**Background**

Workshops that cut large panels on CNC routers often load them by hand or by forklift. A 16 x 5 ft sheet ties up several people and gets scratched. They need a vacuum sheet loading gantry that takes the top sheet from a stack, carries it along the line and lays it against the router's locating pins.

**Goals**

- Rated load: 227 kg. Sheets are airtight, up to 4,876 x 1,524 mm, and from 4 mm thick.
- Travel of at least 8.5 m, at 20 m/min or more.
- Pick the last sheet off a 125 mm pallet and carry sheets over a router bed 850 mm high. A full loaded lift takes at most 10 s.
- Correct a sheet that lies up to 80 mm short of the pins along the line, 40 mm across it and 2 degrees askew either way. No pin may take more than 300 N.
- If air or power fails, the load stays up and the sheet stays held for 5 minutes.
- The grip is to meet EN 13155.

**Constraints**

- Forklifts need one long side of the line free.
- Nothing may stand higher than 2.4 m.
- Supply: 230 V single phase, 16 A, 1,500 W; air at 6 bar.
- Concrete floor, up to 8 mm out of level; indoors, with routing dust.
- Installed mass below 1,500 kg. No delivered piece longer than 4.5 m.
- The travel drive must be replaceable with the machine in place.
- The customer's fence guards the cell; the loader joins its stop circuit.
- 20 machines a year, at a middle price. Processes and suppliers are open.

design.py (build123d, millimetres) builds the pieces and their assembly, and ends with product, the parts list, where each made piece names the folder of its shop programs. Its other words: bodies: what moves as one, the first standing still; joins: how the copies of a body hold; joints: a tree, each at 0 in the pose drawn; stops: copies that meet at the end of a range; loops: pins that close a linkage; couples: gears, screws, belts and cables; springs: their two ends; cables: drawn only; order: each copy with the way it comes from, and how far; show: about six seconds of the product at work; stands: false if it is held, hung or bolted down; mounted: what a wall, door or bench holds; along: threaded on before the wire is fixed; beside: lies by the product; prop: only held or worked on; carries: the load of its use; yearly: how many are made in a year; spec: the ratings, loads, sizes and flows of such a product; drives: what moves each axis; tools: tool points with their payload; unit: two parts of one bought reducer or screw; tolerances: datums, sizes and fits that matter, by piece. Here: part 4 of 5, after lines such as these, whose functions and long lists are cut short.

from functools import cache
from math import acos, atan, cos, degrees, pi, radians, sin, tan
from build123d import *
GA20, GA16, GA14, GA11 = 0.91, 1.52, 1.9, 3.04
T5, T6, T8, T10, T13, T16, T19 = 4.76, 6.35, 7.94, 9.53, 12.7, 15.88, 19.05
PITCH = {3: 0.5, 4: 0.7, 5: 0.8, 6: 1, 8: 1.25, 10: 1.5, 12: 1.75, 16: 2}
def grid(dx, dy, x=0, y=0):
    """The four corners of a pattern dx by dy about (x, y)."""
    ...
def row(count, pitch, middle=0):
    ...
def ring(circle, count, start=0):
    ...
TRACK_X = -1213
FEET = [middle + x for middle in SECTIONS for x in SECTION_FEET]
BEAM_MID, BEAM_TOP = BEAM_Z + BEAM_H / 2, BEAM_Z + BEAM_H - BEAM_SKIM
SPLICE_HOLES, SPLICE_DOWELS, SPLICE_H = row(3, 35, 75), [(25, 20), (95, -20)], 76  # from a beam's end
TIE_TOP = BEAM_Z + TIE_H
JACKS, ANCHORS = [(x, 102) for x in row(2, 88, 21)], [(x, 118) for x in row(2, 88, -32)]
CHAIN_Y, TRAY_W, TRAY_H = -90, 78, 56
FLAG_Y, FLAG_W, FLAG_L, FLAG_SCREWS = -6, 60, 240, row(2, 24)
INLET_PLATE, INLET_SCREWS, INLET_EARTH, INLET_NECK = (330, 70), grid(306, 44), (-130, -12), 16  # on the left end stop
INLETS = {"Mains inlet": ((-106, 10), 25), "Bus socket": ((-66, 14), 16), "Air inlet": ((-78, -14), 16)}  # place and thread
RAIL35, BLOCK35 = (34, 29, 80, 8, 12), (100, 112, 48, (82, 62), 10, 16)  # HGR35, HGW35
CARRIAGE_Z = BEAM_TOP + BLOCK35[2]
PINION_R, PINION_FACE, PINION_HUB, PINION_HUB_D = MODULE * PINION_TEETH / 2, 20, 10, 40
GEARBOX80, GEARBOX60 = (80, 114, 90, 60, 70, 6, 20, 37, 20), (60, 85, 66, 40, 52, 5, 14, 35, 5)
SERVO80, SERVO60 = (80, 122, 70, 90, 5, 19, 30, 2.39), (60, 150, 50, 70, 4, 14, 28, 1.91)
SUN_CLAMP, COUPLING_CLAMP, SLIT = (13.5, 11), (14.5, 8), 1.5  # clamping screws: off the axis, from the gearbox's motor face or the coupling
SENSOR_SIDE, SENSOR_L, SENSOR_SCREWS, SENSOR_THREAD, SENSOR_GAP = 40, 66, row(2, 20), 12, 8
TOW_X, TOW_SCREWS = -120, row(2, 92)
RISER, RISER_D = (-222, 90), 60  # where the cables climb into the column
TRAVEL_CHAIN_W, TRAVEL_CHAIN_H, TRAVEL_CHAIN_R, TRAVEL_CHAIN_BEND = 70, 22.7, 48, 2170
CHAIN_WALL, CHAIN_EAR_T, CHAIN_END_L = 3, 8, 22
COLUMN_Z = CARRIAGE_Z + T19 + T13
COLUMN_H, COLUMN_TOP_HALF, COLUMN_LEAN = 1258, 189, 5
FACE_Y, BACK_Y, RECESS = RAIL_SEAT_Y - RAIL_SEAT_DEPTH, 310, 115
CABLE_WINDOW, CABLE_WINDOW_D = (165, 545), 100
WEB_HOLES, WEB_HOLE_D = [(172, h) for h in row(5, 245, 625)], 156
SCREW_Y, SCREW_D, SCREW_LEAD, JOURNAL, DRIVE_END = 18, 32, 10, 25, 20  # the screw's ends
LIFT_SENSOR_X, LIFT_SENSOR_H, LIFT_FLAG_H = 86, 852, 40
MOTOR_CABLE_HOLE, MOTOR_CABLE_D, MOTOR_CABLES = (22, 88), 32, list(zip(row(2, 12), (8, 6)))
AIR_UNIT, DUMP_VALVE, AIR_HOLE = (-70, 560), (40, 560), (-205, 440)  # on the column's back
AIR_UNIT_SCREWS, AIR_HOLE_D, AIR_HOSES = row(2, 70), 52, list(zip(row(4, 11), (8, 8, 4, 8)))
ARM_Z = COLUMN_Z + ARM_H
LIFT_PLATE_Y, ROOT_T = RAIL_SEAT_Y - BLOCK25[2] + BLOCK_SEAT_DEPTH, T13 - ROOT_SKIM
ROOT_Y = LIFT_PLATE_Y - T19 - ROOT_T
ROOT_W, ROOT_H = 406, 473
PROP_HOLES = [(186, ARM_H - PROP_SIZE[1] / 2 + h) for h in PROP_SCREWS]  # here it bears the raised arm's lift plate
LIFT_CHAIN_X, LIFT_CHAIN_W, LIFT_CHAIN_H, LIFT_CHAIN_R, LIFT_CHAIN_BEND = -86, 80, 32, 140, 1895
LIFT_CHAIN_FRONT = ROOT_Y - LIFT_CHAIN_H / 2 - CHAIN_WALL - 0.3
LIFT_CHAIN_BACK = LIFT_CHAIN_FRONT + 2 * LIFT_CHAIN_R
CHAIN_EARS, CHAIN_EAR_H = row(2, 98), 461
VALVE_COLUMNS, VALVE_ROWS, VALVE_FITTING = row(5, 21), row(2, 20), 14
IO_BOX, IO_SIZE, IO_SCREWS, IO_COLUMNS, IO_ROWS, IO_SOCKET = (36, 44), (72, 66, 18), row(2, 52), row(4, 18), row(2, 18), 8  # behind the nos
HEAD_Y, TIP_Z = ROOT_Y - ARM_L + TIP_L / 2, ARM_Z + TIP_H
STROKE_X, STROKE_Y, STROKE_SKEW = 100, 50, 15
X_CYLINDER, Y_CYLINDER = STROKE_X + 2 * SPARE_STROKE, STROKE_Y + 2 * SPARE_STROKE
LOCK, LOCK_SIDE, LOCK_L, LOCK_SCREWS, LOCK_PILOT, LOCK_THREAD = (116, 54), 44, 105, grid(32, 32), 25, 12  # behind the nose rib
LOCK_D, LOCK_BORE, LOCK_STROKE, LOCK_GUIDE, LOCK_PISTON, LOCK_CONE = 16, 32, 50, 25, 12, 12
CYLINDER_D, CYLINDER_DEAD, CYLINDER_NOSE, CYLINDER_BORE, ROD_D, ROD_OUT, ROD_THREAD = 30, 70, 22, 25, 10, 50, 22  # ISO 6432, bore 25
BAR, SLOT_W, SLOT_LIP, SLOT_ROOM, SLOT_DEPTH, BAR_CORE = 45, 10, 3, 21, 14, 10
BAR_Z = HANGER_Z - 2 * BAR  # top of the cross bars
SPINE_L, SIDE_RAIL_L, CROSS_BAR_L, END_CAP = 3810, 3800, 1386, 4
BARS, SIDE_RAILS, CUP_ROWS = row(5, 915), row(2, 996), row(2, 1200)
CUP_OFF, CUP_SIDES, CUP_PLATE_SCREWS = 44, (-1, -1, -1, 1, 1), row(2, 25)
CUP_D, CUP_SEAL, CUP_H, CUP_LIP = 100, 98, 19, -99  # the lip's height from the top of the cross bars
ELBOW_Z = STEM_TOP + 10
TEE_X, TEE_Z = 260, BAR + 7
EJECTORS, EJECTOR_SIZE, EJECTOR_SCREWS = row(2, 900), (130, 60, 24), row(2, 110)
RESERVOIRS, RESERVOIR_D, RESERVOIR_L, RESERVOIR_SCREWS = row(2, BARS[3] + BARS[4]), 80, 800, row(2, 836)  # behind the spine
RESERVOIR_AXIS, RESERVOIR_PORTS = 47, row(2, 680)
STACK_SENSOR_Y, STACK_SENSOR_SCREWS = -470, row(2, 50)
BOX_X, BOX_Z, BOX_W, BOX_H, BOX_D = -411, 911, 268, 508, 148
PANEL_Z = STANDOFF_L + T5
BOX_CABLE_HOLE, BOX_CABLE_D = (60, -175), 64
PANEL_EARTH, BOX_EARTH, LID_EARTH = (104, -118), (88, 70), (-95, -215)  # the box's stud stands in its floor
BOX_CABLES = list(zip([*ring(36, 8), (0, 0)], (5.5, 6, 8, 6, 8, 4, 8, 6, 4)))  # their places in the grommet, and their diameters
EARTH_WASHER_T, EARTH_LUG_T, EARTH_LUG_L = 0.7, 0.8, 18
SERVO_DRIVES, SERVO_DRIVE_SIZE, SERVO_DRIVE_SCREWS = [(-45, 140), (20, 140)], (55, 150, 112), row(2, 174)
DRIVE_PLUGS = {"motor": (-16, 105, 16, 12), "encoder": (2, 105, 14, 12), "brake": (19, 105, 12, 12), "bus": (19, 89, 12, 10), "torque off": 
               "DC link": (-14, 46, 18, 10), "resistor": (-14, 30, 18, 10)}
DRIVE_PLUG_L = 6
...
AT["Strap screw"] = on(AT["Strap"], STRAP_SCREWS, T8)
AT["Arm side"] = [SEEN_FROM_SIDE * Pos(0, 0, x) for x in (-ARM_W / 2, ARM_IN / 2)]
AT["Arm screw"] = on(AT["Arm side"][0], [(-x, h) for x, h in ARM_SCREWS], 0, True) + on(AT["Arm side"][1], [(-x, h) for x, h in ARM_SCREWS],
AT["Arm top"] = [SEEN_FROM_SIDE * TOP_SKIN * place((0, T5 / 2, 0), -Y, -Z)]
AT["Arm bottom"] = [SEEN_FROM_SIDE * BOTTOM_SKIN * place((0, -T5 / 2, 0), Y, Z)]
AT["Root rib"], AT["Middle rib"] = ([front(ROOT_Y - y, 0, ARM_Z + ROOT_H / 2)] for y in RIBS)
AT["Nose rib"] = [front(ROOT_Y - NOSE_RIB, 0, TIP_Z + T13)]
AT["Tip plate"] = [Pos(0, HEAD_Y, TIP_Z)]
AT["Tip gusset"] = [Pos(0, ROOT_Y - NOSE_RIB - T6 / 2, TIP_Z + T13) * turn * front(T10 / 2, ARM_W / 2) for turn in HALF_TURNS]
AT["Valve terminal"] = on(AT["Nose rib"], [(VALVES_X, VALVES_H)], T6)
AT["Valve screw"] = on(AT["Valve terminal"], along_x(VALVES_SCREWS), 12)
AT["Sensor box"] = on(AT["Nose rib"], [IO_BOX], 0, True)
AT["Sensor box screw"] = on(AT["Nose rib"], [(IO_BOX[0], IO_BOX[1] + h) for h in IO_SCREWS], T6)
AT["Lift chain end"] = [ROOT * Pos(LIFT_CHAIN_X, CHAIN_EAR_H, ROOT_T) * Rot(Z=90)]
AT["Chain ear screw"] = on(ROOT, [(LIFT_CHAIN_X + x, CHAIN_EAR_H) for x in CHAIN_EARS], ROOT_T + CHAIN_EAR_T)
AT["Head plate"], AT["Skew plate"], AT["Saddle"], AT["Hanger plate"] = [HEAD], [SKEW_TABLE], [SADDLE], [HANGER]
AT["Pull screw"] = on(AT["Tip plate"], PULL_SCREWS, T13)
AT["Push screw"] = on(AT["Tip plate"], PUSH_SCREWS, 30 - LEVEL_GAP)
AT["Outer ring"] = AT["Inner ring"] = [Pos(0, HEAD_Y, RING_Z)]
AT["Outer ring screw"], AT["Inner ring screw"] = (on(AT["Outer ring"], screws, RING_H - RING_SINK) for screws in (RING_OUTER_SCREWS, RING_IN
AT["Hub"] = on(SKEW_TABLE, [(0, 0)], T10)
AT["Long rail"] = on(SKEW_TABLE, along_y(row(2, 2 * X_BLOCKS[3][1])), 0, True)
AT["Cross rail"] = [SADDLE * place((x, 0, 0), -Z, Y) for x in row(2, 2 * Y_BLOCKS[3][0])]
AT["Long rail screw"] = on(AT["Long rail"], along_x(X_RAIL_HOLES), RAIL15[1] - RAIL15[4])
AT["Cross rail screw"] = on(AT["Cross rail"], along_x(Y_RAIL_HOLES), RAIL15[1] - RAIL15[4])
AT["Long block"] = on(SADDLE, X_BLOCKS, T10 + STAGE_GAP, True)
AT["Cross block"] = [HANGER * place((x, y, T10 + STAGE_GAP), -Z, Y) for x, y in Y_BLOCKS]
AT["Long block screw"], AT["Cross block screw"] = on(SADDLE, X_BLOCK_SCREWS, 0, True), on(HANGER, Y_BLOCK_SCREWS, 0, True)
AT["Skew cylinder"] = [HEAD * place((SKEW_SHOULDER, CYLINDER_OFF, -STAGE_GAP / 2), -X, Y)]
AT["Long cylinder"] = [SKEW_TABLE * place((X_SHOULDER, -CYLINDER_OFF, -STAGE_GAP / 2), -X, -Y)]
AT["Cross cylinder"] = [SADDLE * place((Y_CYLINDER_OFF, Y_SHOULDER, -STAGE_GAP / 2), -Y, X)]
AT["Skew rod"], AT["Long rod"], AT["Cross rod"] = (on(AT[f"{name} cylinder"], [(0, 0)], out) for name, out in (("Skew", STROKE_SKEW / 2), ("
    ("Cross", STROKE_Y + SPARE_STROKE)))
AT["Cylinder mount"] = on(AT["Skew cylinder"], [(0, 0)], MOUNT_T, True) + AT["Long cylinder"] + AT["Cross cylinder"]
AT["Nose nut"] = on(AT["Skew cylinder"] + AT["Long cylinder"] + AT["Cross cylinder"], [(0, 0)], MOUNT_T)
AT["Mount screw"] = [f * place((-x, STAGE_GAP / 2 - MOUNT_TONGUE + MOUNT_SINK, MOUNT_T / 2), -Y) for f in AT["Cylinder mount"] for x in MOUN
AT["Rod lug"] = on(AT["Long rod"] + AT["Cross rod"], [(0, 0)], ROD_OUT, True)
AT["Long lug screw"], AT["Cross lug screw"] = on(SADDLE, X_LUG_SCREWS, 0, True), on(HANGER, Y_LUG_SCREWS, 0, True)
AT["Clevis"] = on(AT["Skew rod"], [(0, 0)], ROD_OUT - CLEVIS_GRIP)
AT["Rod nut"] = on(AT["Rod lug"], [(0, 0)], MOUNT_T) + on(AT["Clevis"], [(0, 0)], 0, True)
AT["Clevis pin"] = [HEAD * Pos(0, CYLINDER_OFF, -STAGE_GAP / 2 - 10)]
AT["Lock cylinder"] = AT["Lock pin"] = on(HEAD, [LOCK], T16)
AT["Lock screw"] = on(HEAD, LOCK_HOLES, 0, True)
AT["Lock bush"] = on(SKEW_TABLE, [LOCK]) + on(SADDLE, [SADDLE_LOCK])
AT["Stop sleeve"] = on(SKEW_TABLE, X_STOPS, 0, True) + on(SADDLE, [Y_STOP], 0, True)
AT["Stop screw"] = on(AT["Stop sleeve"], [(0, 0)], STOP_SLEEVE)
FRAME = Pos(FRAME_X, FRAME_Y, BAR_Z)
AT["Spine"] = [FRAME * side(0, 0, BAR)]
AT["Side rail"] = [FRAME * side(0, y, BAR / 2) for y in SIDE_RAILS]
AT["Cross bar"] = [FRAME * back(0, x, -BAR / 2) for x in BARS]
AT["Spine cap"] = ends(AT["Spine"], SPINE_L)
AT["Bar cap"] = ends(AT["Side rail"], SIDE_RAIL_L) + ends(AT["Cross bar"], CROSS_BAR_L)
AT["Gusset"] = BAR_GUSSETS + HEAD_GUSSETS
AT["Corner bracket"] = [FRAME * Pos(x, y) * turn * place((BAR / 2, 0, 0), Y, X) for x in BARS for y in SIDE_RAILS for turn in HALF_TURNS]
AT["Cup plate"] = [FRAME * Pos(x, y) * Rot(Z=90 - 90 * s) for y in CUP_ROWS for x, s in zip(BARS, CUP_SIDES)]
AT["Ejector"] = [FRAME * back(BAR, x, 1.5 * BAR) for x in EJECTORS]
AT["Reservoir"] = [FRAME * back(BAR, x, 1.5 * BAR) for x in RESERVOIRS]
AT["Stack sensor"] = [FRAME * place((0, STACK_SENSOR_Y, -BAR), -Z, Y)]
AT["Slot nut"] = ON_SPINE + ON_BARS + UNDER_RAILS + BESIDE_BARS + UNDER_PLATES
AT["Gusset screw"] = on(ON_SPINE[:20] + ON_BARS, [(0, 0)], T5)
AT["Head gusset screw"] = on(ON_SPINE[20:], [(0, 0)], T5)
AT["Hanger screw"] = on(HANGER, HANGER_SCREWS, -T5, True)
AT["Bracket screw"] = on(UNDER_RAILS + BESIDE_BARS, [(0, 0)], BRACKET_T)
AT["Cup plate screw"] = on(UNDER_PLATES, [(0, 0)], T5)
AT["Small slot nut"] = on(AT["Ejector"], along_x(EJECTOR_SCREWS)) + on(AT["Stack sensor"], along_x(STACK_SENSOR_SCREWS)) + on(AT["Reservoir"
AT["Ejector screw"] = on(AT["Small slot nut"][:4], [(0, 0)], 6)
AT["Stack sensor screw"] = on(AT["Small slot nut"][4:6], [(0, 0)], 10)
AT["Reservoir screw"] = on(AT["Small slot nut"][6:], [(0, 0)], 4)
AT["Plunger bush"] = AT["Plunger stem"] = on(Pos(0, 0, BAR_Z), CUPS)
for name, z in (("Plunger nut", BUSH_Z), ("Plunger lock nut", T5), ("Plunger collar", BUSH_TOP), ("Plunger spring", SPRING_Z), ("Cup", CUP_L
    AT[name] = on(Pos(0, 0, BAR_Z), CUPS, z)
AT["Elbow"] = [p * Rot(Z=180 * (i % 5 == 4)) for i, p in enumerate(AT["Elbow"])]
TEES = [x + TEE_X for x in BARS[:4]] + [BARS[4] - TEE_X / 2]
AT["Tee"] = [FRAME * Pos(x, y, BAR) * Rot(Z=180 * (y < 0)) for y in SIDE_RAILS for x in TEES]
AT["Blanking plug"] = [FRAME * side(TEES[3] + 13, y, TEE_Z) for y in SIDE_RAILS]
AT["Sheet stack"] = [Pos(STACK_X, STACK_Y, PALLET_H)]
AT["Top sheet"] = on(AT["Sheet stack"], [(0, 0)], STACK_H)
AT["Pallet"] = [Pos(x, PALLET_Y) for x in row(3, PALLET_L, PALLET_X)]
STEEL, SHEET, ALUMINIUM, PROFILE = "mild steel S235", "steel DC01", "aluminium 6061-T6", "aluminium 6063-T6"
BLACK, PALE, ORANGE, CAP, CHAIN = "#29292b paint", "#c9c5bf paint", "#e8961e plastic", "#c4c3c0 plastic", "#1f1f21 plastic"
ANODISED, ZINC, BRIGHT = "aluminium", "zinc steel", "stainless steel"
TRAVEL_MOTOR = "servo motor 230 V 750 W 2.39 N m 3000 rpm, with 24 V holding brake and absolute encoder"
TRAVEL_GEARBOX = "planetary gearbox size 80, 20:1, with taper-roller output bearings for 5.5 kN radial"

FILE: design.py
TRAVEL_CHAIN, LIFT_CHAIN = "energy chain 16 x 64, R48, with end brackets", "energy chain 26 x 74, R140, with end brackets"


def made(folder, material, finish, threads=None):
    return {"folder": folder, "material": material, "finish": finish, **({"threads": threads} if threads else {})}


def bought(name, finish=None, material=None, grams=None, threads=None):
    return {k: v for k, v in dict(bought=name, finish=finish, material=material, grams=grams, threads=threads).items() if v}


def thread(d, pitch, start, end, male=False):
    return {"male": male, "d": d, "pitch": pitch, "from": start, "to": end}


def tapped(points, d, start, end):
    return [thread(d, PITCH[d], (*p, start), (*p, end)) for p in points]


def neck(inlet):
    return [thread(INLETS[inlet][1], 1.5, (0, 0, 0), (0, 0, -INLET_NECK), True)]


def clamp_threads(off, *heights):
    return [thread(4, PITCH[4], (off, -SLIT / 2, z), (off, -11, z)) for z in heights]


def guide_block(name, block, grams):
    _, _, h, (across, along), d, depth = block
    return bought(f"linear guide block {name} with wipers", BRIGHT, "steel", grams, tapped(grid(along, across), d, h, h - depth))


def gearbox_threads(gearbox, servo):
    return tapped(ring(gearbox[4], 4, 45), gearbox[5], 0, 13) + tapped(ring(servo[3], 4, 45), servo[4], gearbox[1], gearbox[1] - 12)


def cylinder(stroke, grams):
    return bought(f"air cylinder ISO 6432, 25 x {stroke}, with reed switches", ANODISED, "aluminium", grams, [thread(CYLINDER_NOSE, 1.5, (0, 0, 0), (0, 0, CYLINDER_NOSE), True)])


def rod(stroke):
    return bought(cylinder(stroke, 0)["bought"], "chrome", "steel", round(80 + 0.6 * stroke), [thread(ROD_D, 1.25, (0, 0, ROD_OUT), (0, 0, ROD_OUT - ROD_THREAD), True)])


LOCKING_SCREW = bought("socket screw M3 with captive lock washer, 13 under it", ZINC, "steel", 1.1, [thread(3, PITCH[3], (0, 0, 0), (0, 0, -13), True)])

# ======================================================================== Joins and order of assembly
# Every screw that has no lock nut or lock washer goes in with medium thread-locker.


def each(*names):
    """Copies by name: "Beam" gives all, "Beam-2" one, ("Beam", 3, 4) the third to the fourth."""
    span = lambda n: (n, 1, len(AT[n])) if isinstance(n, str) else n
    return [c for n in names for c in ([n] if isinstance(n, str) and n not in AT else [f"{span(n)[0]}-{i}" for i in range(span(n)[1], span(n)[2] + 1)])]


def join(how, one, *others):
    return [[a, b, how] for a in each(one) for b in each(*others)]


def pairs(how, first, second):
    return [[a, b, how] for a, b in zip(each(first), each(second))]


def lay(*names):
    return [{"put": each(*names)}]


def bring(way, travel, *names):
    return [{"put": each(*names), "from": list(way), "travel": travel}]


def fit(names, travel=60, way=Z):
    """Brings each copy in along its own axis; those that come from one side share a step."""
    steps = {}
    for copy in each(*names) if isinstance(names, list) else each(names):
        name, _, number = copy.rpartition("-")
        frame = Plane(AT[name][int(number) - 1])
        steps.setdefault(tuple(round(v, 4) + 0.0 for v in frame.from_local_coords(way) - frame.origin), []).append(copy)
    return [{"put": copies, "from": list(v), "travel": travel} for v, copies in steps.items()]


def group(name, steps, way, travel):
    return [{"group": name, "steps": steps}, {"put": [f"@{name}"], "from": list(way), "travel": travel}]


def sections(name, k):
    """The copies of a piece that belong to the k-th track section."""
    n = len(AT[name]) // 3
    return name, k * n + 1, (k + 1) * n


def earth(k, *fasteners):
    return [step for copy in (f"Earth washer-{k}", f"Earth lug-{k}", *fasteners) for step in fit(copy, 20)]


def lying(name, axis):
    """The slot nuts whose slot runs along that axis."""
    return [f"{name}-{i + 1}" for i, p in enumerate(AT[name]) if abs(Plane(p).x_dir.dot(axis)) > 0.9]


JOINS = [
    # MIG fillet welds; the arm's tabs are plug-welded in their slots.
    *[j for k in range(3) for j in join("weld", sections("Tie", k), sections("Beam", k)) + join("weld", f"Rack seat-{k + 1}", f"Beam-{2 * k + 2}")],
    *[j for k in range(3) for j in join("weld", f"Chain tray-{2 * k + 1}", ("Tie", 5 * k + 3, 5 * k + 5)) + join("weld", f"Chain tray-{2 * k + 2}", ("Tie", 5 * k + 1, 5 * k + 3))],
    *[[f"Splice dowel-{i + 1}", f"Beam-{beam}", "press"] for i, beam in enumerate(b for pair in ((1, 3), (4, 2), (3, 5), (6, 4)) for b in pair for _ in SPLICE_DOWELS)],
    *[[f"{name}-{i + 1}", f"Beam-{2 * (i // 10) + 2 - i % 2}", "weld"] for i in range(2 * len(FEET)) for name in ("Track foot", "Foot bar")],
    *[j for i in range(2 * len(FEET)) for name in ("Track foot", "Foot bar") for j in join("weld", f"{name}-{i + 1}", ("Foot rib", 3 * i + 1, 3 * i + 3))],
    *[j for s in ("Left", "Right") for j in join("weld", f"{s} face", "Column foot", f"{s} web", f"{s} side", "Column top") + join("weld", f"{s} web", "Column foot", "Column back",
        "Column top", "Lower bar", "Upper bar") + join("weld", f"{s} side", "Column back", "Column top", "Column foot")],
    *join("weld", "Column back", "Column foot", "Column top"), *join("weld", "Cradle nut", "Cradle"),
    *join("weld", "Arm side", "Arm root", "Arm top", "Arm bottom", "Root rib", "Middle rib", "Nose rib", "Tip plate"),
    *join("weld", "Tip plate", "Tip gusset", "Nose rib"), *pairs("weld", "Tip gusset-1", "Arm side-2"), *pairs("weld", "Tip gusset-2", "Arm side-1"), *join("weld", "Arm root", "Arm top",
        "Arm bottom"),
    *join("press", "Column dowel", "Carriage plate"), *join("press", "Lid", "Lid nut", "Earth stud"), *join("press", "Ball screw", "Floating rings", "Screw key"),
    *join("press", "Box", "Standoff"), *pairs("press", "Lock bush-1", "Skew plate"), *pairs("press", "Lock bush-2", "Saddle"),
    *pairs("press", "Blanking plug-1", "Tee-4"), *pairs("press", "Blanking plug-2", "Tee-9"),
    *join("press", "Spine cap", "Spine"), *[[f"Bar cap-{i + 1}", bar, "press"] for i, bar in enumerate(c for c in each("Side rail", "Cross bar") for _ in "ab")],
    *join("clamp", "Travel rotor", "Travel gearbox input"), *join("clamp", "Lift rotor", "Lift gearbox input"), *join("clamp", "Coupling", "Ball screw", "Lift gearbox output"),
    *join("snap", "DIN rail", *DIN_UNITS), *join("clamp", "Clevis pin", "Clevis"), *join("clamp", "Side rail-1", ("Tee", 1, 5)), *join("clamp", "Side rail-2", ("Tee", 6, 10)),
    *[j for rubber, wall in (("Grommet", "Box"), ("Hose grommet", "Column back"), ("Motor grommet", "Column top"), ("Window bush", "Left side"), ("Riser bush", "Carriage plate"),
        ("Sensor bush", "Lift plate")) for j in join("press", rubber, wall)],
    *join("glue", "Top bumper", "Fixed support"), *join("glue", "Bottom bumper", "Floating support"), *join("rests", "Sheet stack", "Pallet"),
]

TRACK_ORDER = [
    *[s for k in range(3) for s in group(f"section {k + 1}", [
        *lay(sections("Beam", k)), *bring(Z, 150, sections("Tie", k)), *bring(Z, 150, f"Rack seat-{k + 1}"), *fit(sections("Chain tray", k), 130),
        *fit(sections("Track foot", k), 60, Y), *fit(sections("Foot rib", k), 150, X), *fit(sections("Foot bar", k)), *fit(sections("Jack nut", k), 30), *fit(sections("Jack screw", k), 110)], Z, 300)],
    *fit("Splice plate"), *fit("Splice bolt"), *fit("Splice dowel"), *fit("Anchor", 100), *fit("Anchor nut"),
    *fit("Short travel rail"), *fit(["Travel rail-1", "Travel rail-3"]), *fit(["Travel rail-2", "Travel rail-4"]), *fit("Rack", 120), *fit("Travel rail screw"), *fit("Rack screw"),
    *fit("Glide bar", 100), *fit("Glide screw"), *fit("Travel flag", 120), *fit("Travel flag screw"),
    *fit("Travel chain", 140, Y), *fit("Chain end screw"),
]
CARRIAGE_ORDER = [
    *bring(X, 4900, "Travel block"),
    *group("carriage", [
        *lay("Carriage plate"), *fit("Column dowel"), *fit("Travel sensor"), *fit("Travel sensor screw"), *fit("Travel chain end"), *fit("Tow screw"), *fit("Tow nut"), *fit("Riser bush", 30, -Z),
        *group("travel drive", [
            *lay("Cradle"), *fit("Cradle nut"), *bring(Z, 140, "Travel gearbox", "Travel gearbox input", "Travel gearbox output"), *fit("Travel gearbox screw"), *fit("Pinion", 50,
                -Z), *fit("Pinion set screw", 30),
            *bring(Z, 50, "Travel motor", "Travel rotor"), *fit("Travel motor screw", 130), *fit("Travel clamp screw", 80), *fit("Pinion guard", 120, -Z), *fit("Guard screw")], -Z, 180),
        *fit("Cradle washer"), *fit("Cradle screw")], Z, 160),
    *fit("Travel block screw"),
    *fit("End stop", 160, -Z), *fit("End stop bolt"), *fit("Buffer", 20),
    *group("inlet plate", [*lay("Inlet plate"), *fit(list(INLETS)), *fit(["Mains inlet nut", "Bulkhead nut"]), *earth(1, "Earth screw-1", "Earth nut-1")], -X, 60), *fit("Inlet plate screw"),
]
COLUMN_ORDER = [
    *group("column", [
        *lay("Column foot"), *bring(Z, 60, "Left face", "Right face"), *bring(Y, 60, "Left web", "Right web"), *bring(Y, 260, "Lower bar", "Upper bar"),
        *bring(Y, 60, "Column back"), *bring(Z, 60, "Column top"), *fit("Right side"), *fit("Left side", 60, -Z),
        *fit("Lift rail"), *fit("Lift rail screw"), *bring(Z, 520, "Lift block"),
        *fit("Bumper"), *fit("Bumper screw", 30), *fit("Lift flag", 30), *fit("Lift flag screw", 70), *fit("Shelf"), *fit("Shelf screw"), *fit("Arm prop"), *fit("Prop screw", 80), *fit("Window bush", 30, -Z), *fit("Motor grommet",
            30), *fit("Support shim", 150),
        *bring(Z, 60, "Lift gearbox", "Lift gearbox input", "Lift gearbox output"), *fit("Lift gearbox screw", 30), *bring(Z, 50, "Lift motor", "Lift rotor"), *fit("Lift motor screw",
            160), *fit("Lift clamp screw"),
        {"group": "lift screw", "steps": [
            *lay("Ball screw", "Ball nut"), *fit("Nut housing", 240), *fit("Ball nut screw", 40), *fit("Top bumper", 100), *bring(Z, 100, "Fixed support",
                "Fixed rings"), *fit("Screw locknut"),
            *fit("Screw key", 20), *fit("Coupling", 40), *fit("Bottom bumper", 60, -Z), *bring(-Z, 40, "Floating support", "Floating rings")]},
        {"put": ["@lift screw"], "path": [[0, 0, -25], [0, -150, 0]]}, *fit("Support screw", 90), *fit("Coupling screw"),
        *fit("Air unit"), *fit("Dump valve"), *fit("Air unit screw"), *fit("Hose grommet", 30, -Z)], Z, 160),
    *[s for k in range(1, 8, 2) for s in fit(("Column bolt", k, k + 1))],
]
BOX_ORDER = [
    *fit("Box bracket"), *fit("Bracket bolt"), *group("box", [*lay("Box"), *fit("Standoff", 20, -Z)], -Y, 60), *fit("Box screw", 30), *fit("Grommet", 30),
    *group("panel", [
        *lay("Panel"), *fit(["Travel servo drive", "Lift servo drive", "Braking resistor", "DIN rail"]), *fit("Panel screw"),
        *fit(list(DIN_UNITS)), *fit("Board post"), *fit("Interface board"), *fit("Board screw"), *earth(2, "Earth screw-2")], -Y, 160),
    *fit("Standoff screw", 30), *earth(3, "Earth screw-3", "Earth nut-2"), *bring(-Y, 130, "Fan"), *fit("Fan screw", 15), *bring(-Y, 100, "Stop contacts",
        "Isolator", "Sounder"), *fit(["Stop button", "Isolator knob", "Sounder head"]),
    *group("lid", [*lay("Lid"), *fit("Lid nut", 20), *fit("Earth stud", 20, -Z), *earth(4, "Earth nut-3")], -Y, 60), *fit("Lid screw", 15),
]
ARM_ORDER = [
    *group("lift plate", [*lay("Lift plate"), *bring(Y, 30, "Stop lug", "Lift sensor"), *fit(["Stop lug screw", "Lift sensor screw"]), *fit("Sensor bush", 30, -Z)], -Y,
        120), *fit(["Lift block screw", "Housing screw"]),
    *group("arm", [
        *lay("Arm side-1"), *bring(X, 40, "Arm top", "Arm bottom"), *bring(X, 320, "Root rib", "Middle rib"), *bring(X, 40, "Nose rib"), *bring(X, 40, "Arm side-2"),
        *bring(Y, 40, "Arm root"), *bring(-Z, 60, "Tip plate"), *bring(Z, 60, "Tip gusset"), *fit("Arm screw"),
        *fit("Valve terminal", 160), *fit("Valve screw"), *bring(Z, 120, "Sensor box"), *fit("Sensor box screw")], -Y, 100),
    *fit("Root bolt"), *fit("Strap"), *fit("Strap bolt"), *fit("Strap screw"),
    *bring(Z, 80, "Lift chain", "Lift chain end"), *fit("Chain foot screw"), *fit("Chain ear screw", 30),
]


def cylinder_set(name, k, *rest):
    return [*lay(f"{name} cylinder", f"{name} rod"), *fit(f"Cylinder mount-{k}", 180, -Z if k == 1 else Z), *fit(f"Nose nut-{k}", 180), *rest]


HEAD_ORDER = [
    *group("head", [
        *lay("Head plate"), *bring(Z, 40, "Outer ring", "Inner ring"), *fit("Outer ring screw"), *bring(Z, 80, "Lock cylinder", "Lock pin"), *fit("Lock screw"), *fit("Hub", 40, -Z),
        *group("skew plate", [*lay("Skew plate"), *fit("Lock bush-1", 20)], -Z, 60), *fit("Inner ring screw"), *fit(("Stop sleeve", 1, 2)), *fit(("Stop screw", 1, 2)),
        *group("skew drive", cylinder_set("Skew", 1, *fit("Rod nut-3", 40, -Z), *fit("Clevis")), X, 60), *fit(("Mount screw", 1, 2)), *fit("Clevis pin", 30, -Z),
        *fit("Long rail"), *fit("Long rail screw"), *bring(X, 420, "Long block"),
        *group("long drive", cylinder_set("Long", 2, *fit("Rod nut-1", 40, -Z), *fit("Rod lug-1", 40, -Z)), -Z, 60), *fit(("Mount screw", 3, 4)),
        *group("saddle", [*lay("Saddle"), *fit("Lock bush-2", 20)], -Z, 60), *fit(["Long block screw", "Long lug screw"]), *fit("Stop sleeve-3"), *fit("Stop screw-3"),
        *fit("Cross rail"), *fit("Cross rail screw"), *bring(Y, 260, "Cross block"),
        *group("cross drive", cylinder_set("Cross", 3, *fit("Rod nut-2", 40, -Z), *fit("Rod lug-2", 40, -Z)), -Z, 60), *fit(("Mount screw", 5, 6)),
        *fit("Hanger plate", 60, -Z), *fit(["Cross block screw", "Cross lug screw"])], -Z, 140),
    *fit("Push screw"), *fit("Pull screw"),
]
FRAME_ORDER = [
    *group("frame", [
        *lay("Cross bar"), *bring(Z, 100, "Spine", "Side rail"),
        *bring(X, SPINE_L, *lying("Slot nut", X), *lying("Small slot nut", X)), *bring(Y, CROSS_BAR_L, *lying("Slot nut", Y), *lying("Small slot nut", Y)), *bring(X, SIDE_RAIL_L, "Tee"),
        *fit(["Spine cap", "Bar cap"], 30), *fit("Gusset", 100, Y), *fit("Gusset screw", 30), *fit("Head gusset screw", 30), *fit("Corner bracket", 50, Y), *fit("Bracket screw", 17),
        *fit("Cup plate"), *fit("Cup plate screw"),
        *[s for i in range(1, 11) for s in bring(CUP_SIDES[(i - 1) % 5] * X, 60, *[f"Plunger {part}-{i}" for part in ("bush", "nut", "lock nut", "stem", "spring", "collar")])],
        *fit("Cup", 30, -Z), *fit("Elbow"),
        *fit("Blanking plug", 20), *fit("Reservoir", 100), *fit("Reservoir screw"), *fit("Ejector"), *fit("Ejector screw"), *fit("Stack sensor"), *fit("Stack sensor screw")], -Z, 200),
    *fit("Hanger screw", 30),
]


# ======================================================================== Cables and hoses
# Supply rails
#   230 V, 16 A   mains inlet > trough > travel chain (flat 3 x 2.5 chain cable, bent at 8.7 x its thickness) > terminals > isolator > breaker with residual-current trip > power supply,
#                 and through the contactor to both servo drives, whose DC links are joined: both brake into the one resistor (travel 75 J a stop, lift 400 W going down)
#   earth         mains inlet > inlet plate, whose screws bond the track; terminals > panel, box and lid; the box's screws bond bracket and column through masked threads
#   24 V, 5 A     power supply > safety relay, interface board > fan (0.1 A), sounder (0.05 A), the valve terminal's bus node, sensor box, ejectors' nozzles and sensors (0.3 A)
#   24 V, safe    the safety relay's contacts > dump valve (0.1 A), and through the board's J4 > brakes (0.4 A each), the coils of the four valves and of the grip and blow-off valves (0.3 A)
#   air, 6 bar    air inlet > trough > travel chain > filter regulator, whose hand valve vents all that follows > lift chain > two ejectors
#   air, safe     filter regulator > dump valve > lift chain > valve terminal > three cylinders and the lock
#   vacuum        two circuits, each: ejector > check valve > reservoir > grip valve, which stays as it is without power > tees > elbow > hollow stem > cup; the blow-off takes the same way.
#                 Each serves cups 5, 3 and 1 of one row, crosses over to cups 2 and 4 of the other, and ends in a blanking plug.
#                 The ejectors keep -85 to -90 kPa. Without air or power 3.8 l hold the rated sheet for 5 minutes, down to -55 kPa, at the 0.2 l/min that the leak test allows a circuit.
# Loads and inputs
#   travel motor, 4.4 A rated and 13 A peak: travel servo drive, 8 mm cable; encoder: 6 mm cable
#   lift motor, 4.5 A rated and 14 A peak: lift servo drive, 8 mm cable; encoder: 6 mm cable; braking resistor on that drive
#   brakes: board J5 > each drive's own brake output, which opens on any trip and quenches the coil by a varistor > the motor's cable
#   stop button: two channels to the safety relay, which takes both drives' torque off, opens the contactor and cuts the safe rail: the brakes close, the cylinders are vented, the lock
#                springs in and no valve can blow the sheet off; the vacuum stays
#   bus socket: 6 mm cable to the terminals; from there the cell's stop circuit goes to the safety relay, in series with the button, and the router's bus and parked signal to the board's J2
#   servo drives' bus and limit inputs: board J3; travel sensor: board J7, wired through to J3; fan and sounder: board J6. The sounder is held silent only while both vacuum switches read good, at -70 kPa or deeper.
#   valve terminal: board J8, 8 mm cable through the lift chain, one core of which takes the lift sensor straight to J3
#   sensor box, linked to the terminal: lift sensor, the reed switches of three cylinders and the lock, and the frame's cable to the ejectors, their vacuum switches and the stack sensor
#   The travel runs only while the lock's switch reads in, and never together with the lift: both at full power would leave 30 W of the supply for losses.
# The loader has no guard of its own: the cell's fence or light curtain opens that stop circuit.


def cable(d, finish, *way):
    """A cable through corner points, which it rounds at four diameters; a body's name stands before the points that move with it."""
    stops, body = [], None
    for item in way:
        if isinstance(item, str):
            body = item
        else:
            stops.append((body, Vector(item)))
    through = [(*stops[0], (stops[1][1] - stops[0][1]).normalized())]
    for k in range(1, len(stops) - 1):
        body, corner = stops[k]
        before, after = corner - stops[k - 1][1], stops[k + 1][1] - corner
        a, b = before.normalized(), after.normalized()
        reach = min(max(4 * d * tan(radians(a.get_angle(b) / 2)), d), before.length * (0.48 if k > 1 else 0.95), after.length * (0.48 if k < len(stops) - 2 else 0.95))
        through += [(body, corner - a * reach, a), (body, corner + b * reach, b)]
    through.append((*stops[-1], (stops[-1][1] - stops[-2][1]).normalized()))
    return {"d": d, "finish": finish, "through": [[body, [round(v, 2) for v in p], [round(v, 4) for v in t]] for body, p, t in through]}


def bend(centre, radius, u, v, steps=8):
    """Corner points round a half circle that starts at centre + radius u and passes centre + radius v."""
    reach = radius / cos(pi / 2 / steps)
    return [Vector(centre) + (u * cos(a := pi * (k + 0.5) / steps) + v * sin(a)) * reach for k in range(steps)]


def in_box(*points):
    return [(BOX * Pos(*p)).position for p in points]


def in_frame(*points):
    return [(FRAME * Pos(*p)).position for p in points]


def din(name, up, x=0, z=35):
    """A terminal on top of a rail unit or under it."""
    return DIN_UNITS[name][0] + x, DIN_Y + up * DIN_UNITS[name][2] / 2, z


def jumper(d, finish, a, b, y):
    """A wire in the box between two terminals that look the same way, by way of the height y."""
    return cable(d, finish, "carriage", *in_box(a, (a[0], y, a[2]), (b[0], y, b[2]), b))


def out_of_box(k):
    """The k-th of nine cables through the grommet and the column's window: gives the way, and its y and z inside the column."""
    (dx, dz), _ = BOX_CABLES[k]
    x, z, y = BOX_X + BOX_CABLE_HOLE[0] + dx, BOX_Z + BOX_CABLE_HOLE[1] + dz, CABLE_WINDOW[0] - 1.6 * dx
    return (x, y, z), y, z


def from_box(k, start, height):
    """From a point in the box, at that height over its back, out through the grommet."""
    (dx, dz), _ = BOX_CABLES[k]
    return [*in_box(*start, (BOX_CABLE_HOLE[0] + dx, BOX_CABLE_HOLE[1] + dz, height)), out_of_box(k)[0]]


def in_travel_chain(dy):
    y = CHAIN_Y + dy
    return [(TOW_X, y, TRAVEL_CHAIN_Z + TRAVEL_CHAIN_R), "track", *bend((TRAVEL_CHAIN_BEND, y, TRAVEL_CHAIN_Z), TRAVEL_CHAIN_R, Z, X, 4), (TRACK_X + CHAIN_END_L, y, TRAVEL_CHAIN_Z - TRAVEL_CHAIN_R)]


def in_lift_chain(dx):
    x = LIFT_CHAIN_X + dx
    return [*bend((x, LIFT_CHAIN_FRONT + LIFT_CHAIN_R, LIFT_CHAIN_BEND), LIFT_CHAIN_R, Y, Z), "arm", (x, LIFT_CHAIN_FRONT, ARM_Z + CHAIN_EAR_H)]


def to_inlet(name, dy, d):
    """From the riser through the travel chain, and on along the trough's floor between the glide bars to the inlet."""
    top, x, low, (y, z) = TRAVEL_CHAIN_Z + TRAVEL_CHAIN_R, RISER[0] + 1.2 * dy, TIE_TOP + GA14 + d / 2 + 0.2, INLETS[name][0]
    return [(x, RISER[1], top - 6), (x, CHAIN_Y + dy, top), *in_travel_chain(dy), (TRACK_X - 90, CHAIN_Y + dy, low), (INLET_X + 260, CHAIN_Y + dy, low),
            (INLET_X + 150, CHAIN_Y + dy, BEAM_MID + z), (INLET_X + 70, y, BEAM_MID + z), (INLET_X, y, BEAM_MID + z)]


def valve_port(column, level):
    return (AT["Valve terminal"][0] * Pos(VALVE_COLUMNS[column], VALVE_ROWS[level], -VALVE_FITTING)).position


def sensor_socket(column, level):
    return (AT["Sensor box"][0] * Pos(IO_COLUMNS[column], -IO_ROWS[level], IO_SIZE[2] + IO_SOCKET)).position


def up_the_chain(dx):
    """From the column's top through the lift chain into the arm."""
    return [*in_lift_chain(dx), (LIFT_CHAIN_X + dx, LIFT_CHAIN_FRONT, ARM_Z + ROOT_H / 2 + 20)]


def to_valves(dx, level):
    port = valve_port(0, level)
    return [*up_the_chain(dx), (LIFT_CHAIN_X + dx, ROOT_Y - 800, port.Z), (port.X, ROOT_Y - 950, port.Z), port]


def to_hole(mouth, level):
    """From a fitting or socket behind the nose rib to a place over the hole in the arm's bottom."""
    x, y = (mouth.X + 45, HOLE_Y - 25 + 15 * level) if mouth.X < 0 else (mouth.X - 10, HOLE_Y + 10 + 15 * level)
    return [mouth, mouth + Y * 70, (x, y, mouth.Z)], x, y


def drive_plug(k, name, aside=0):
    """The mouth of a plug under the k-th servo drive."""
    x, z, *_ = DRIVE_PLUGS[name]
    return SERVO_DRIVES[k][0] + x + aside, SERVO_DRIVES[k][1] - SERVO_DRIVE_SIZE[1] / 2 - DRIVE_PLUG_L, PANEL_Z + z


def over_the_rail(mouth, height):
    """The last points of a lead that passes over the rail's units at that height and ends in a drive's plug."""
    x, _, z = mouth
    return [(x, -60, height), (x, 14, height), (x, 40, z), mouth]


WIRE, HOSE, AIR, MOTOR_CABLE, ENCODER, EARTH = "dark grey rubber", "black rubber", "#2a62b8 plastic", "black rubber", "dark grey rubber", "#7aa32a plastic"
INLET_X = (AT["Mains inlet"][0] * Pos(0, 0, -INLET_NECK)).position.X
LUG_MOUTH = [(lug * Pos(0, EARTH_LUG_L, 2.5)).position for lug in AT["Earth lug"]]

HOLE_Y = ROOT_Y - BOTTOM_HOLES[2]
BOARD_TOP, BOARD_EDGE = PANEL_Z + BOARD_POST + BOARD_T + 5, (BOARD[1] - BOARD_SIZE[1] / 2 + 2, BOARD[1] + BOARD_SIZE[1] / 2 - 2)
WEB_Z = [COLUMN_Z + h for _, h in WEB_HOLES]
AIR_X, AIR_Y, AIR_Z = [AIR_HOLE[0] + x for x, _ in AIR_HOSES], BACK_Y + 29, COLUMN_Z + AIR_HOLE[1]
PORT_Z = COLUMN_Z + AIR_UNIT[1]


def plug(n):
    """The mouth of the board's n-th plug: four along its upper edge, four along its lower edge."""
    return BOARD[0] + BOARD_PLUGS[(n - 1) % 4], BOARD_EDGE[n <= 4], BOARD_TOP


def board_exit(n, height, aside=0):
    x, y, z = Vector(plug(n)) + X * aside
    out = y + (26 if n <= 4 else -26)
    return [(x, y, z), (x, out, z), (x, out, height)]


def motor_cables(name, drive, lanes, way):
    """The power and the encoder cable of one motor."""
    servo, motor, out = (SERVO80 if name == "Travel" else SERVO60), AT[f"{name} motor"][0], []
    for i, (k, (h, _)) in enumerate(zip(lanes, servo_plugs(servo))):
        start, end = drive_plug(drive, ("motor", "encoder")[i]), (motor * Pos(servo[0] / 2 + 7, 14, h)).position
        _, y, z = out_of_box(k)
        out.append(cable((8, 6)[i], (MOTOR_CABLE, ENCODER)[i], "carriage", *from_box(k, [start, (start[0], -95, start[2])], start[2]), *way(i, y, z, end), end))
    return out


def down_the_column(i, y, z, end):
    lane, low = -175 + 25 * i, WEB_Z[0] - 30 + 50 * i
    return [(lane, y, z), (lane, 185, low), (end.X, 185, low), (end.X, 160, end.Z)]


def up_the_column(i, y, z, end):
    lane, high, top = -160 + 18 * i, WEB_Z[4] - 20 * i, COLUMN_Z + COLUMN_H
    hole = MOTOR_CABLE_HOLE[0] + MOTOR_CABLES[i][0], MOTOR_CABLE_HOLE[1]
    return [(lane, y, z), (lane, 150, high), (hole[0], 150, high), (*hole, top - 60), (*hole, top + 40), (end.X, hole[1] - 10 + 12 * i, end.Z)]


def cylinder_lines(column, name, stroke, body):
    """A cylinder's two hoses, and the cable of its reed switches."""
    out, (front, rear), first = [], cylinder_ports(stroke), 2 * column - 2
    for k, level, along, inset, reach in ((first, 0, front, 0, 22), (first + 1, 0, rear, 0, 28), (first + 1, 2, (front + rear) / 2, 1.7, 34)):
        start, x, y = to_hole(sensor_socket(column - 1, 0), 0) if level else to_hole(valve_port(column, k - first), k - first)
        port, off = ((AT[f"{name} cylinder"][0] * Pos(CYLINDER_D / 2 + r, 0, along)).position for r in (-inset, reach))
        z = 1150 - 5 * (k // 2) - 7 * level
        way = {"Skew": [(x, y, off.Z), (off.X, y, off.Z)], "Cross": [(x, y, z), (off.X, y + 6 * k, z), body, (off.X, off.Y, off.Z)],
               "Long": [(x, y, z - 8), (off.X + 60, y + 8 * k, z), (272 + 3 * k, y - 60, z + 10), body, (272 + 3 * k, off.Y, off.Z), off]}[name]
        out.append(cable(*((3, WIRE) if level else (4, HOSE)), "arm", *start, *way, port))
    return out


def lock_line(d, finish, mouth, height, across):
    """To the back of the lock's cylinder, at that height over the head plate."""
    port = (AT["Lock cylinder"][0] * Pos(0, LOCK_SIDE / 2, height)).position
    return cable(d, finish, "arm", mouth, (mouth.X, port.Y + across, mouth.Z), (port.X - 40, port.Y + across, TIP_Z + 44), port + Y * across, port)


def vacuum_circuit(s):
    """The circuit that starts on the side s of the spine: reservoir, feed, tees 5, 3 and 1, across the frame, then tees 2 and 4 of the other row, where it is plugged."""
    rail, x, tank = s * SIDE_RAILS[1], EJECTORS[s > 0], RESERVOIRS[s > 0] - s * RESERVOIR_PORTS[1]
    lane, end, over = (BAR + 20, -3) if s < 0 else (BAR + 16, 6), BARS[4] + BAR / 2 + 5, 150 + s * 4
    store = [(x + s * 45, BAR + 14, 40), (x + s * 130, BAR + 14, 40), (x + s * 260, 185, BAR), (tank, 185, BAR), (tank, BAR + RESERVOIR_AXIS + RESERVOIR_D / 2 + 8, BAR)]
    feed = [(x + 30, BAR + 12, 25.5), (x + 30, lane[0], -6), *([(-190, *lane), (-80, over, 8), (80, over, 8), (190, *lane)] if s < 0 else []), (BARS[3] - 190, *lane), (BARS[3] - 80, over, 8),
            (end - 110, 160 + s * 6, 9), (end + 8 + 4 * s, 160 + s * 6, 9)]
    feed += [(end + 4, 60, -10), (end, -40, -6), (end, -110, -42), (end, -190, 2), (end - 22, -270, 12), (end - 22, -348, 4)] if s < 0 else [(end + 2, 230, -36), (end, 295, 4),
        (end - 22, 348, 5)]
    feed += [(end - 22, rail - s * 70, TEE_Z), (end - 30, rail, TEE_Z), (TEES[4] + 13, rail, TEE_Z)]
    on_top = lambda a, b: [(a - 13, rail, TEE_Z), (a - 50, rail, TEE_Z), (a - 130, rail - s * 15, BAR + 3.2), (b + 130, rail - s * 15, BAR + 3.2), (b + 50, rail, TEE_Z), (b + 13, rail, TEE_Z)]
    beside = lambda tee, way: [(tee + way * 13, -rail, TEE_Z), (tee + way * 45, -rail, TEE_Z), (tee + way * 95, s * 28 - rail, TEE_Z + 4), (tee + way * 170, s * 26 - rail, BAR / 2)]
    bar = BARS[0] + 31 + 4 * s
    across = [(TEES[0] - 13, rail, TEE_Z), (TEES[0] - 70, rail, TEE_Z), (TEES[0] - 130, rail - s * 60, TEE_Z), (bar, rail - s * 170, -12), (bar, s * 170 - rail, -12), (bar + 70, s * 26 - rail, BAR / 2)]
    trunks = [on_top(TEES[4], TEES[2]), on_top(TEES[2], TEES[0]), across + beside(TEES[1], -1)[::-1], beside(TEES[1], 1) + beside(TEES[3], -1)[::-1]]
    return [cable(6, HOSE, "frame", *in_frame(*way)) for way in (store, feed, *trunks)]


def cup_hoses(s):
    """From each tee of the row on the side s to its cup."""
    rail, cups, out = s * SIDE_RAILS[1], s * CUP_ROWS[1], []
    for i, (bar, side_of, tee) in enumerate(zip(BARS, CUP_SIDES, TEES)):
        cup, way = bar + side_of * CUP_OFF, 1 if i < 4 else -1
        out.append(cable(6, HOSE, f"plunger {i + 1 + 5 * (s > 0)}", *in_frame((cup + 14 * way, cups, ELBOW_Z), (cup + 70 * way, cups, ELBOW_Z + 4)), "frame",
            *in_frame((tee, rail + s * 45, TEE_Z), (tee, rail + s * 7, TEE_Z))))
    return out


def frame_cable():
    """A slack loop from the sensor box down to the ejectors."""
    start, x, y = to_hole(sensor_socket(3, 0), 1)
    return cable(5, WIRE, "arm", *start, (x, y, BAR_Z + 40), "frame", *in_frame((EJECTORS[1] - 20, 250, 30), (EJECTORS[1] - 20, 120, 70), (EJECTORS[1] - 20, BAR + EJECTOR_SIZE[2], 70)))


def into_the_column(k, dx):
    """The k-th line through the column's back, and on to the lift chain."""
    high = WEB_Z[3] - 20 - 14 * k
    return [(AIR_X[k], AIR_Y + 6 + 12 * k, AIR_Z), (AIR_X[k], 262, AIR_Z), (-170 + 12 * k, LIFT_CHAIN_BACK, high), (LIFT_CHAIN_X + dx, LIFT_CHAIN_BACK, high)]


CABLES = [
    *[cable(14, CHAIN, "carriage", *in_travel_chain(dy)) for dy in row(2, 48)],
    *[cable(24, CHAIN, "carriage", (LIFT_CHAIN_X + dx, LIFT_CHAIN_BACK, COLUMN_Z + COLUMN_H + 14), *in_lift_chain(dx)) for dx in row(2, 50)],
    # Mains, the router's bus with its stop circuit, and air come along the track.
    cable(5.5, MOTOR_CABLE, "carriage", *from_box(0, [din("Terminals", -1, z=40), (DIN_UNITS["Terminals"][0], -108, 60)], 60), (RISER[0] - 14, *out_of_box(0)[1:]),
        (RISER[0] - 14, RISER[1], WEB_Z[0]), *to_inlet("Mains inlet", -10, 5.5)),
    cable(6, WIRE, "carriage", *from_box(3, [din("Terminals", -1, -12, 40), (DIN_UNITS["Terminals"][0] - 17, -112, 62)], 62), (RISER[0], *out_of_box(3)[1:]), (RISER[0], RISER[1], WEB_Z[0]),
        *to_inlet("Bus socket", 1, 6)),
    cable(8, AIR, "carriage", (AIR_UNIT[0] - 25, AIR_Y, PORT_Z), (AIR_X[3], AIR_Y + 6, PORT_Z), (AIR_X[3], AIR_Y + 12, AIR_Z), (AIR_X[3], 230, AIR_Z),
        (RISER[0] + 14, RISER[1], WEB_Z[0]), *to_inlet("Air inlet", 10, 8)),
    # Air passes the dump valve's inlet to the ejectors, and the valve itself to the cylinders; the safety relay works its coil.
    cable(8, AIR, "carriage", (AIR_UNIT[0] + 25, AIR_Y, PORT_Z), (DUMP_VALVE[0] - 25, AIR_Y, PORT_Z)),
    cable(8, AIR, "carriage", (DUMP_VALVE[0], AIR_Y, PORT_Z + 25), (DUMP_VALVE[0], AIR_Y, PORT_Z + 110), (AIR_X[0], AIR_Y + 6, PORT_Z + 110), *into_the_column(0, 9), *up_the_chain(9),
        (-40, HOLE_Y + 200, ARM_Z + ROOT_H / 2), (-20, HOLE_Y + 45, ARM_Z + ROOT_H / 2), (-20, HOLE_Y + 45, BAR_Z + 30), "frame",
        *in_frame((EJECTORS[1] - 110, 230, 20), (EJECTORS[1] - 110, BAR + 14, 40), (EJECTORS[1] - 45, BAR + 14, 40))),
    cable(8, AIR, "carriage", (DUMP_VALVE[0] + 25, AIR_Y, PORT_Z), (DUMP_VALVE[0] + 80, AIR_Y, PORT_Z), (DUMP_VALVE[0] + 80, AIR_Y + 18, PORT_Z + 125), (AIR_X[1], AIR_Y + 18, PORT_Z + 125),
        *into_the_column(1, 0), *to_valves(0, 0)),
    cable(4, WIRE, "carriage", *from_box(8, [din("Safety relay", -1, 5, 70), (DIN_UNITS["Safety relay"][0] + 5, -125, 70)], 70), (AIR_X[2], *out_of_box(8)[1:]), (AIR_X[2], 230, AIR_Z),
        (AIR_X[2], BACK_Y + 80, AIR_Z), (AIR_X[2], BACK_Y + 80, PORT_Z), (DUMP_VALVE[0] - 15, BACK_Y + 80, PORT_Z)),
    # The valve terminal's supply and bus, and the sensors
    cable(8, WIRE, "carriage", *from_box(6, board_exit(8, 80), 80), (-185, *out_of_box(6)[1:]), (-170, LIFT_CHAIN_BACK - 14, WEB_Z[3] + 10),
        (LIFT_CHAIN_X - 9, LIFT_CHAIN_BACK, WEB_Z[3] + 10), *to_valves(-9, 1)),
    cable(4, WIRE, "arm", valve_port(4, 1), valve_port(4, 1) + Y * 36, sensor_socket(0, 1) + Y * 18, sensor_socket(0, 1)),
    cable(4, WIRE, "carriage", *from_box(5, board_exit(7, 56), 56), (RISER[0], *out_of_box(5)[1:]), (RISER[0], RISER[1] + 18, WEB_Z[0]), (RISER[0], RISER[1] + 18, CARRIAGE_Z - 30),
        (RISER[0] + 36, FLAG_Y, CARRIAGE_Z - 30), (-SENSOR_L / 2, FLAG_Y, CARRIAGE_Z - 20)),
    cable(4, WIRE, "arm", (LIFT_SENSOR_X, LIFT_PLATE_Y + 22, COLUMN_Z + LIFT_SENSOR_H + SENSOR_L / 2), (SENSOR_CABLE_HOLE[0], LIFT_PLATE_Y + 22, ARM_Z + SENSOR_CABLE_HOLE[1]),
        (SENSOR_CABLE_HOLE[0], ROOT_Y - 60, ARM_Z + SENSOR_CABLE_HOLE[1]),
          (20, ROOT_Y - 600, ARM_Z + ROOT_H / 2), sensor_socket(1, 1) + Y * 120, sensor_socket(1, 1)),
    *motor_cables("Travel", 0, (4, 7), down_the_column), *motor_cables("Lift", 1, (2, 1), up_the_column),
    # In the box
    cable(5, WIRE, "carriage", *in_box(din("Terminals", 1), (DIN_UNITS["Terminals"][0], 34, 35), (-112, 34, 60), (-112, ISOLATOR[0] - 16, ISOLATOR[1] - 10))),
    cable(5, WIRE, "carriage", *in_box((-102, ISOLATOR[0] - 16, ISOLATOR[1] + 8), (-102, 45, ISOLATOR[1] + 4), (DIN_UNITS["Breaker"][0], 36, 50), din("Breaker", 1, z=50))),
    jumper(5, WIRE, din("Breaker", -1, 4), din("Contactor", -1, -6), -94), jumper(4, WIRE, din("Breaker", -1, -8, 55), din("Power supply", -1, -10, 55), -104),
    jumper(5, WIRE, din("Contactor", 1, -12, 45), drive_plug(0, "mains"), 30), jumper(5, WIRE, din("Contactor", 1, 8, 45), drive_plug(1, "mains"), 38),
    jumper(5, WIRE, drive_plug(0, "DC link"), drive_plug(1, "DC link"), 36),
    jumper(3, WIRE, din("Power supply", 1, 8, 70), din("Safety relay", 1, -5, 70), 38), jumper(3, WIRE, din("Safety relay", -1, -5, 45), din("Contactor", -1, 10, 45), -99),
    *[jumper(3, WIRE, din("Safety relay", 1, 5, z), drive_plug(k, "torque off"), y) for k, z, y in ((0, 88, 44), (1, 80, 40))],
    cable(4, WIRE, "carriage", *in_box((-112, STOP_BUTTON[0] - 16, STOP_BUTTON[1]), (-112, 125, STOP_BUTTON[1]), (-84, 110, 25), (-84, 52, 25), (DIN_UNITS["Safety relay"][0], 52, 25),
        din("Safety relay", 1, z=25))),
    *[jumper(3, WIRE, (RESISTOR[0] + s, RESISTOR[1] - 62, 26), drive_plug(1, "resistor", -s), 42 - s) for s in row(2, 8)],
    cable(3, EARTH, "carriage", *in_box(din("Terminals", -1, 12, 22), (DIN_UNITS["Terminals"][0] + 12, -72, 22), (PANEL_EARTH[0], -88, PANEL_Z + 3.2)), LUG_MOUTH[1]),
    cable(3, EARTH, "carriage", *in_box(din("Terminals", -1, 12, 30), (DIN_UNITS["Terminals"][0] + 12, -80, 30), (102, -110, 44), (102, -225, 122),
        (BOX_EARTH[0], GA16 + 3.2 - BOX_H / 2, 122)), LUG_MOUTH[2]),
    cable(3, EARTH, "carriage", *in_box(din("Terminals", -1, 12, 37), (DIN_UNITS["Terminals"][0] + 12, -74, 37), (112, -74, 70), (112, -74, 138)), LUG_MOUTH[3] + Z * 60, LUG_MOUTH[3]),
    cable(3, EARTH, "track", *[(INLET_X + x, INLETS["Mains inlet"][0][0] - 7, BEAM_MID + z) for x, z in ((0, 16), (18, 16), (18, 44))], LUG_MOUTH[0] + Z * 38, LUG_MOUTH[0]),
    jumper(3, WIRE, din("Terminals", 1, -12, 22), din("Safety relay", 1, 6, 52), 57), jumper(4, WIRE, din("Terminals", -1, -12, 19), plug(2), -92),
    jumper(3, WIRE, din("Power supply", -1, 8, 30), plug(1), -101), jumper(3, WIRE, din("Safety relay", -1, 5, 25), plug(4), -108),
    cable(4, WIRE, "carriage", *in_box(*board_exit(3, 108), *over_the_rail(drive_plug(0, "bus"), 108))),
    jumper(4, WIRE, *[(x, y + SERVO_DRIVE_SIZE[1] + 2 * DRIVE_PLUG_L, z) for x, y, z in (drive_plug(0, "bus"), drive_plug(1, "bus"))], BOX_H / 2 - 12),
    *[cable(1.5, finish, "carriage", *in_box(*board_exit(6, 100 + s, s), (14 - BOX_W / 2, BOARD_EDGE[0] - 26, 100 + s), (14 - BOX_W / 2, FAN[0] - FAN_SIDE / 2, 100 + s))) for finish,
        s in zip(("red plastic", "black plastic"), row(2, 3.8, -3.8))],
    *[cable(1.5, finish, "carriage", *in_box(*board_exit(6, SOUNDER[1] + s, s), (plug(6)[0] + s, SOUNDER[0], SOUNDER[1] + s), (GA16 + 40 - BOX_W / 2, SOUNDER[0], SOUNDER[1] + s)))
        for finish, s in zip(("red plastic", "black plastic"), row(2, 3.8, 3.8))],
    *[cable(4, WIRE, "carriage", *in_box(*board_exit(5, 136, s), (plug(5)[0] + s, -100 - 2 * s, 136), *over_the_rail(drive_plug(k, "brake"), 136))) for k, s in enumerate(row(2, 7.6))],
    # Head and frame
    *cylinder_lines(1, "Skew", STROKE_SKEW, "arm"), *cylinder_lines(2, "Cross", Y_CYLINDER, "saddle"), *cylinder_lines(3, "Long", X_CYLINDER, "skew table"),

    lock_line(4, HOSE, valve_port(4, 0), LOCK_GUIDE + 10, 30), lock_line(3, WIRE, sensor_socket(3, 1), LOCK_GUIDE + 35, 20), frame_cable(),
    cable(8, HOSE, "frame", *in_frame((EJECTORS[1] - 30, BAR + EJECTOR_SIZE[2], 34), (EJECTORS[1] - 30, 185, 34), (EJECTORS[0] + 190, 185, 34), (EJECTORS[0] + 130, BAR + 14, 40),
        (EJECTORS[0] + 45, BAR + 14, 40))),
    cable(4, WIRE, "frame", *in_frame((EJECTORS[1], BAR + EJECTOR_SIZE[2], 76), (EJECTORS[1], 170, 50), (EJECTORS[0] - 20, 170, 50), (EJECTORS[0] - 20, BAR + EJECTOR_SIZE[2], 76))),
    cable(4, WIRE, "frame", *in_frame((EJECTORS[0] - 10, BAR + 12, 25.5), (EJECTORS[0] - 10, BAR + 12, -8), (-60, BAR, -8), (-30, -120, -52), (0, -300, -54),
        (0, STACK_SENSOR_Y + 38, -BAR - 11))),
    *vacuum_circuit(-1), *vacuum_circuit(1), *cup_hoses(-1), *cup_hoses(1),
]

# ======================================================================== The product

GEAR_LOSS, SCREW_LOSS, PEAK, AIR_BAR = 0.94, 0.9, 3, 6
TRAVEL_FORCE = round(SERVO80[7] * GEARBOX80[8] * GEAR_LOSS / PINION_R * 1000)
LIFT_FORCE = round(SERVO60[7] * GEARBOX60[8] * GEAR_LOSS * SCREW_LOSS * 2 * pi / SCREW_LEAD * 1000)
PUSH = round(AIR_BAR / 10 * pi / 4 * (CYLINDER_BORE**2 - ROD_D**2))
LOCK_PULL = round(AIR_BAR / 10 * pi / 4 * (LOCK_BORE**2 - LOCK_D**2)) - 80  # less its spring
UNLOCKED = {"lock": LOCK_STROKE}
PAYLOAD = 227  # lifted at -85 kPa or more; the ten cups hold twice this load down to -60 kPa, or to -70 kPa if the sheet lies off their middle
DOWN, PRESS = PALLET_H + STACK_H + SHEET_T - BAR_Z - CUP_LIP, 12  # the lift at which the cups land, and how far the plungers then give
PLUNGERS = [f"plunger {i}" for i in range(1, 11)]


def joint(name, kind, on, moves, at, axis, span=None, **more):
    return {"name": name, "type": kind, "on": on, "moves": moves, "at": at, "axis": list(axis), **({"range": span} if span else {}), **more}


def stop(name, at, *between):
    return {"joint": name, "at": at, "between": list(between)}


product = {
    "name": "Vacuum sheet loader",
    "yearly": 20,
    "pieces": {
        "Beam": made("beam", STEEL, BLACK),
        "Tie": made("tie", STEEL, BLACK),
        "Rack seat": made("rack_seat", STEEL, BLACK),
        "Track foot": made("track_foot", STEEL, BLACK, tapped(JACKS, 16, 0, T8)),
        "Foot rib": made("foot_rib", STEEL, BLACK),
        "Foot bar": made("foot_bar", STEEL, BLACK),
        "Jack screw": bought("ISO4017 M16x100", "blackened steel"),
        "Jack nut": bought("ISO4032 M16", "blackened steel"),
        "Anchor": bought("bonded floor anchor M12", "blackened steel", "steel", 70, [thread(12, 1.75, (0, 0, 80), (0, 0, 10), True)]),
        "Anchor nut": bought("ISO4032 M12", "blackened steel"),
        "Splice plate": made("splice_plate", STEEL, BLACK),
        "Splice bolt": bought("ISO4017 M8x20"),
        "Splice dowel": bought("ISO2338 12x20"),
        "End stop": made("end_stop", STEEL, BLACK),
        "End stop bolt": bought("ISO4017 M8x20"),
        "Buffer": bought("rubber buffer 40 x 95, M10 stud", "black rubber", "rubber", 150, [thread(10, 1.5, (0, 0, 0), (0, 0, -T10), True)]),
        "Travel rail": bought("profile rail HGR35, 3680 long", BRIGHT, "steel", 23200),
        "Short travel rail": bought("profile rail HGR35, 2960 long", BRIGHT, "steel", 18650),
        "Travel rail screw": bought("ISO4762 M8x25"),
        "Rack": bought("rack module 2, 24 x 24, hardened, a run of three butted lengths", "blackened steel", "steel", 42000),
        "Rack screw": bought("ISO4762 M6x25"),
        "Chain tray": made("chain_tray", SHEET, BLACK),
        "Glide bar": made("glide_bar", PROFILE, ANODISED),
        "Glide screw": bought("ISO10642 M6x35"),
        "Travel flag": made("travel_flag", STEEL, ZINC),
        "Travel flag screw": bought("ISO7380 M6x16"),
        "Inlet plate": made("inlet_plate", STEEL, ZINC),
        "Inlet plate screw": bought("ISO7380 M6x12"),
        "Mains inlet": bought("locking mains inlet 230 V 16 A, two poles and earth, M25", "grey plastic", "PA6 V0", 35, neck("Mains inlet")),
        "Bus socket": bought("keyed 12-pole panel socket, M16", BRIGHT, "brass", 25, neck("Bus socket")),
        "Air inlet": bought("push-in bulkhead union 8 mm, M16", BRIGHT, "brass", 35, neck("Air inlet")),
        "Mains inlet nut": bought("lock nut M25x1.5", "grey plastic", "PA6", 4, [thread(25, 1.5, (0, 0, 0), (0, 0, 6))]),
        "Bulkhead nut": bought("lock nut M16x1.5", BRIGHT, "brass", 4, [thread(16, 1.5, (0, 0, 0), (0, 0, 4))]),
        "Travel chain": bought(TRAVEL_CHAIN, CHAIN, "PA6-GF30", 4200),
        "Chain end screw": bought("ISO7380 M6x12"),
        "Sheet stack": {"bought": "stack of panels 4876 x 1524", "finish": "#9a9896 paint", "material": "HDPE", "prop": True},
        "Pallet": {"bought": "wooden pallet", "finish": "oak", "material": "oak", "prop": True},
        "Top sheet": {"bought": "panel 4876 x 1524 x 4", "finish": "#9a9896 paint", "material": "HDPE", "prop": True},
        "Travel block": guide_block("HGW35", BLOCK35, 1560),
        "Carriage plate": made("carriage_plate", STEEL, BLACK),
        "Travel block screw": bought("ISO4762 M10x30"),
        "Travel chain end": bought(TRAVEL_CHAIN, CHAIN, "PA6-GF30", 20),
        "Tow screw": bought("ISO4762 M6x35"),
        "Tow nut": bought("ISO7040 M6"),
        "Travel sensor": bought("inductive switch 40 x 40, 24 V, flush, 15 mm range", ORANGE, "PBT-GF30", 150, tapped(along_y(SENSOR_SCREWS), 5, 0, SENSOR_THREAD)),
        "Travel sensor screw": bought("ISO10642 M5x30"),
        "Riser bush": bought("cable bush 60", "black rubber", "rubber", 10),
        "Cradle": made("cradle", STEEL, BLACK),
        "Cradle nut": bought("weld nut DIN 929 M10", BLACK, "steel", 10, tapped([(0, 0)], 10, 0, 8)),
        "Cradle washer": bought("heavy washer DIN 7349, 10.5 x 25 x 4", "blackened steel", "steel", 13),
        "Cradle screw": bought("ISO4762 M10x40"),
        "Pinion guard": made("pinion_guard", SHEET, BLACK),
        "Guard screw": bought("ISO7380 M5x8"),
        "Travel gearbox": bought(TRAVEL_GEARBOX, PALE, "aluminium", 2000, gearbox_threads(GEARBOX80, SERVO80)),
        "Travel gearbox screw": bought("ISO4762 M6x16"),
        "Travel motor": bought(TRAVEL_MOTOR, PALE, "aluminium", 2300),
        "Travel motor screw": bought("ISO4762 M5x16", ZINC),
        "Column foot": made("column_foot", STEEL, BLACK),
        "Column bolt": bought("ISO4017 M16x30", "blackened steel"),
        "Column dowel": bought("ISO2338 12x28"),
        "Right face": made("right_face", STEEL, BLACK, tapped(PROP_HOLES, 10, 0, T13)),
        "Left face": made("left_face", STEEL, BLACK),
        "Right side": made("right_side", STEEL, BLACK),
        "Left side": made("left_side", STEEL, BLACK),
        "Right web": made("right_web", STEEL, BLACK),
        "Left web": made("left_web", STEEL, BLACK),
        "Column back": made("column_back", STEEL, BLACK),
        "Column top": made("column_top", STEEL, BLACK),
        "Lower bar": made("lower_bar", STEEL, BLACK),
        "Upper bar": made("upper_bar", STEEL, BLACK),
        "Shelf": made("shelf", STEEL, BLACK),
        "Shelf screw": bought("ISO7380 M8x14", ZINC),
        "Arm prop": made("arm_prop", STEEL, BLACK),
        "Prop screw": bought("ISO4762 M10x65", "blackened steel"),
        "Window bush": bought("cable bush 100", "black rubber", "rubber", 10),
        "Motor grommet": bought("split cable grommet 32", "black rubber", "rubber", 15),
        "Lift rail": bought("profile rail HGR25", BRIGHT, "steel", 3980),
        "Lift rail screw": bought("ISO4762 M6x25", "blackened steel"),
        "Floating support": bought("ball screw support bearing BF25", "blackened steel", "steel", 1350),
        "Fixed support": bought("ball screw support bearing BK25, paired angular contact", "blackened steel", "steel", 1900),
        "Support shim": made("support_shim", SHEET, ZINC),
        "Support screw": bought("ISO4762 M10x70"),
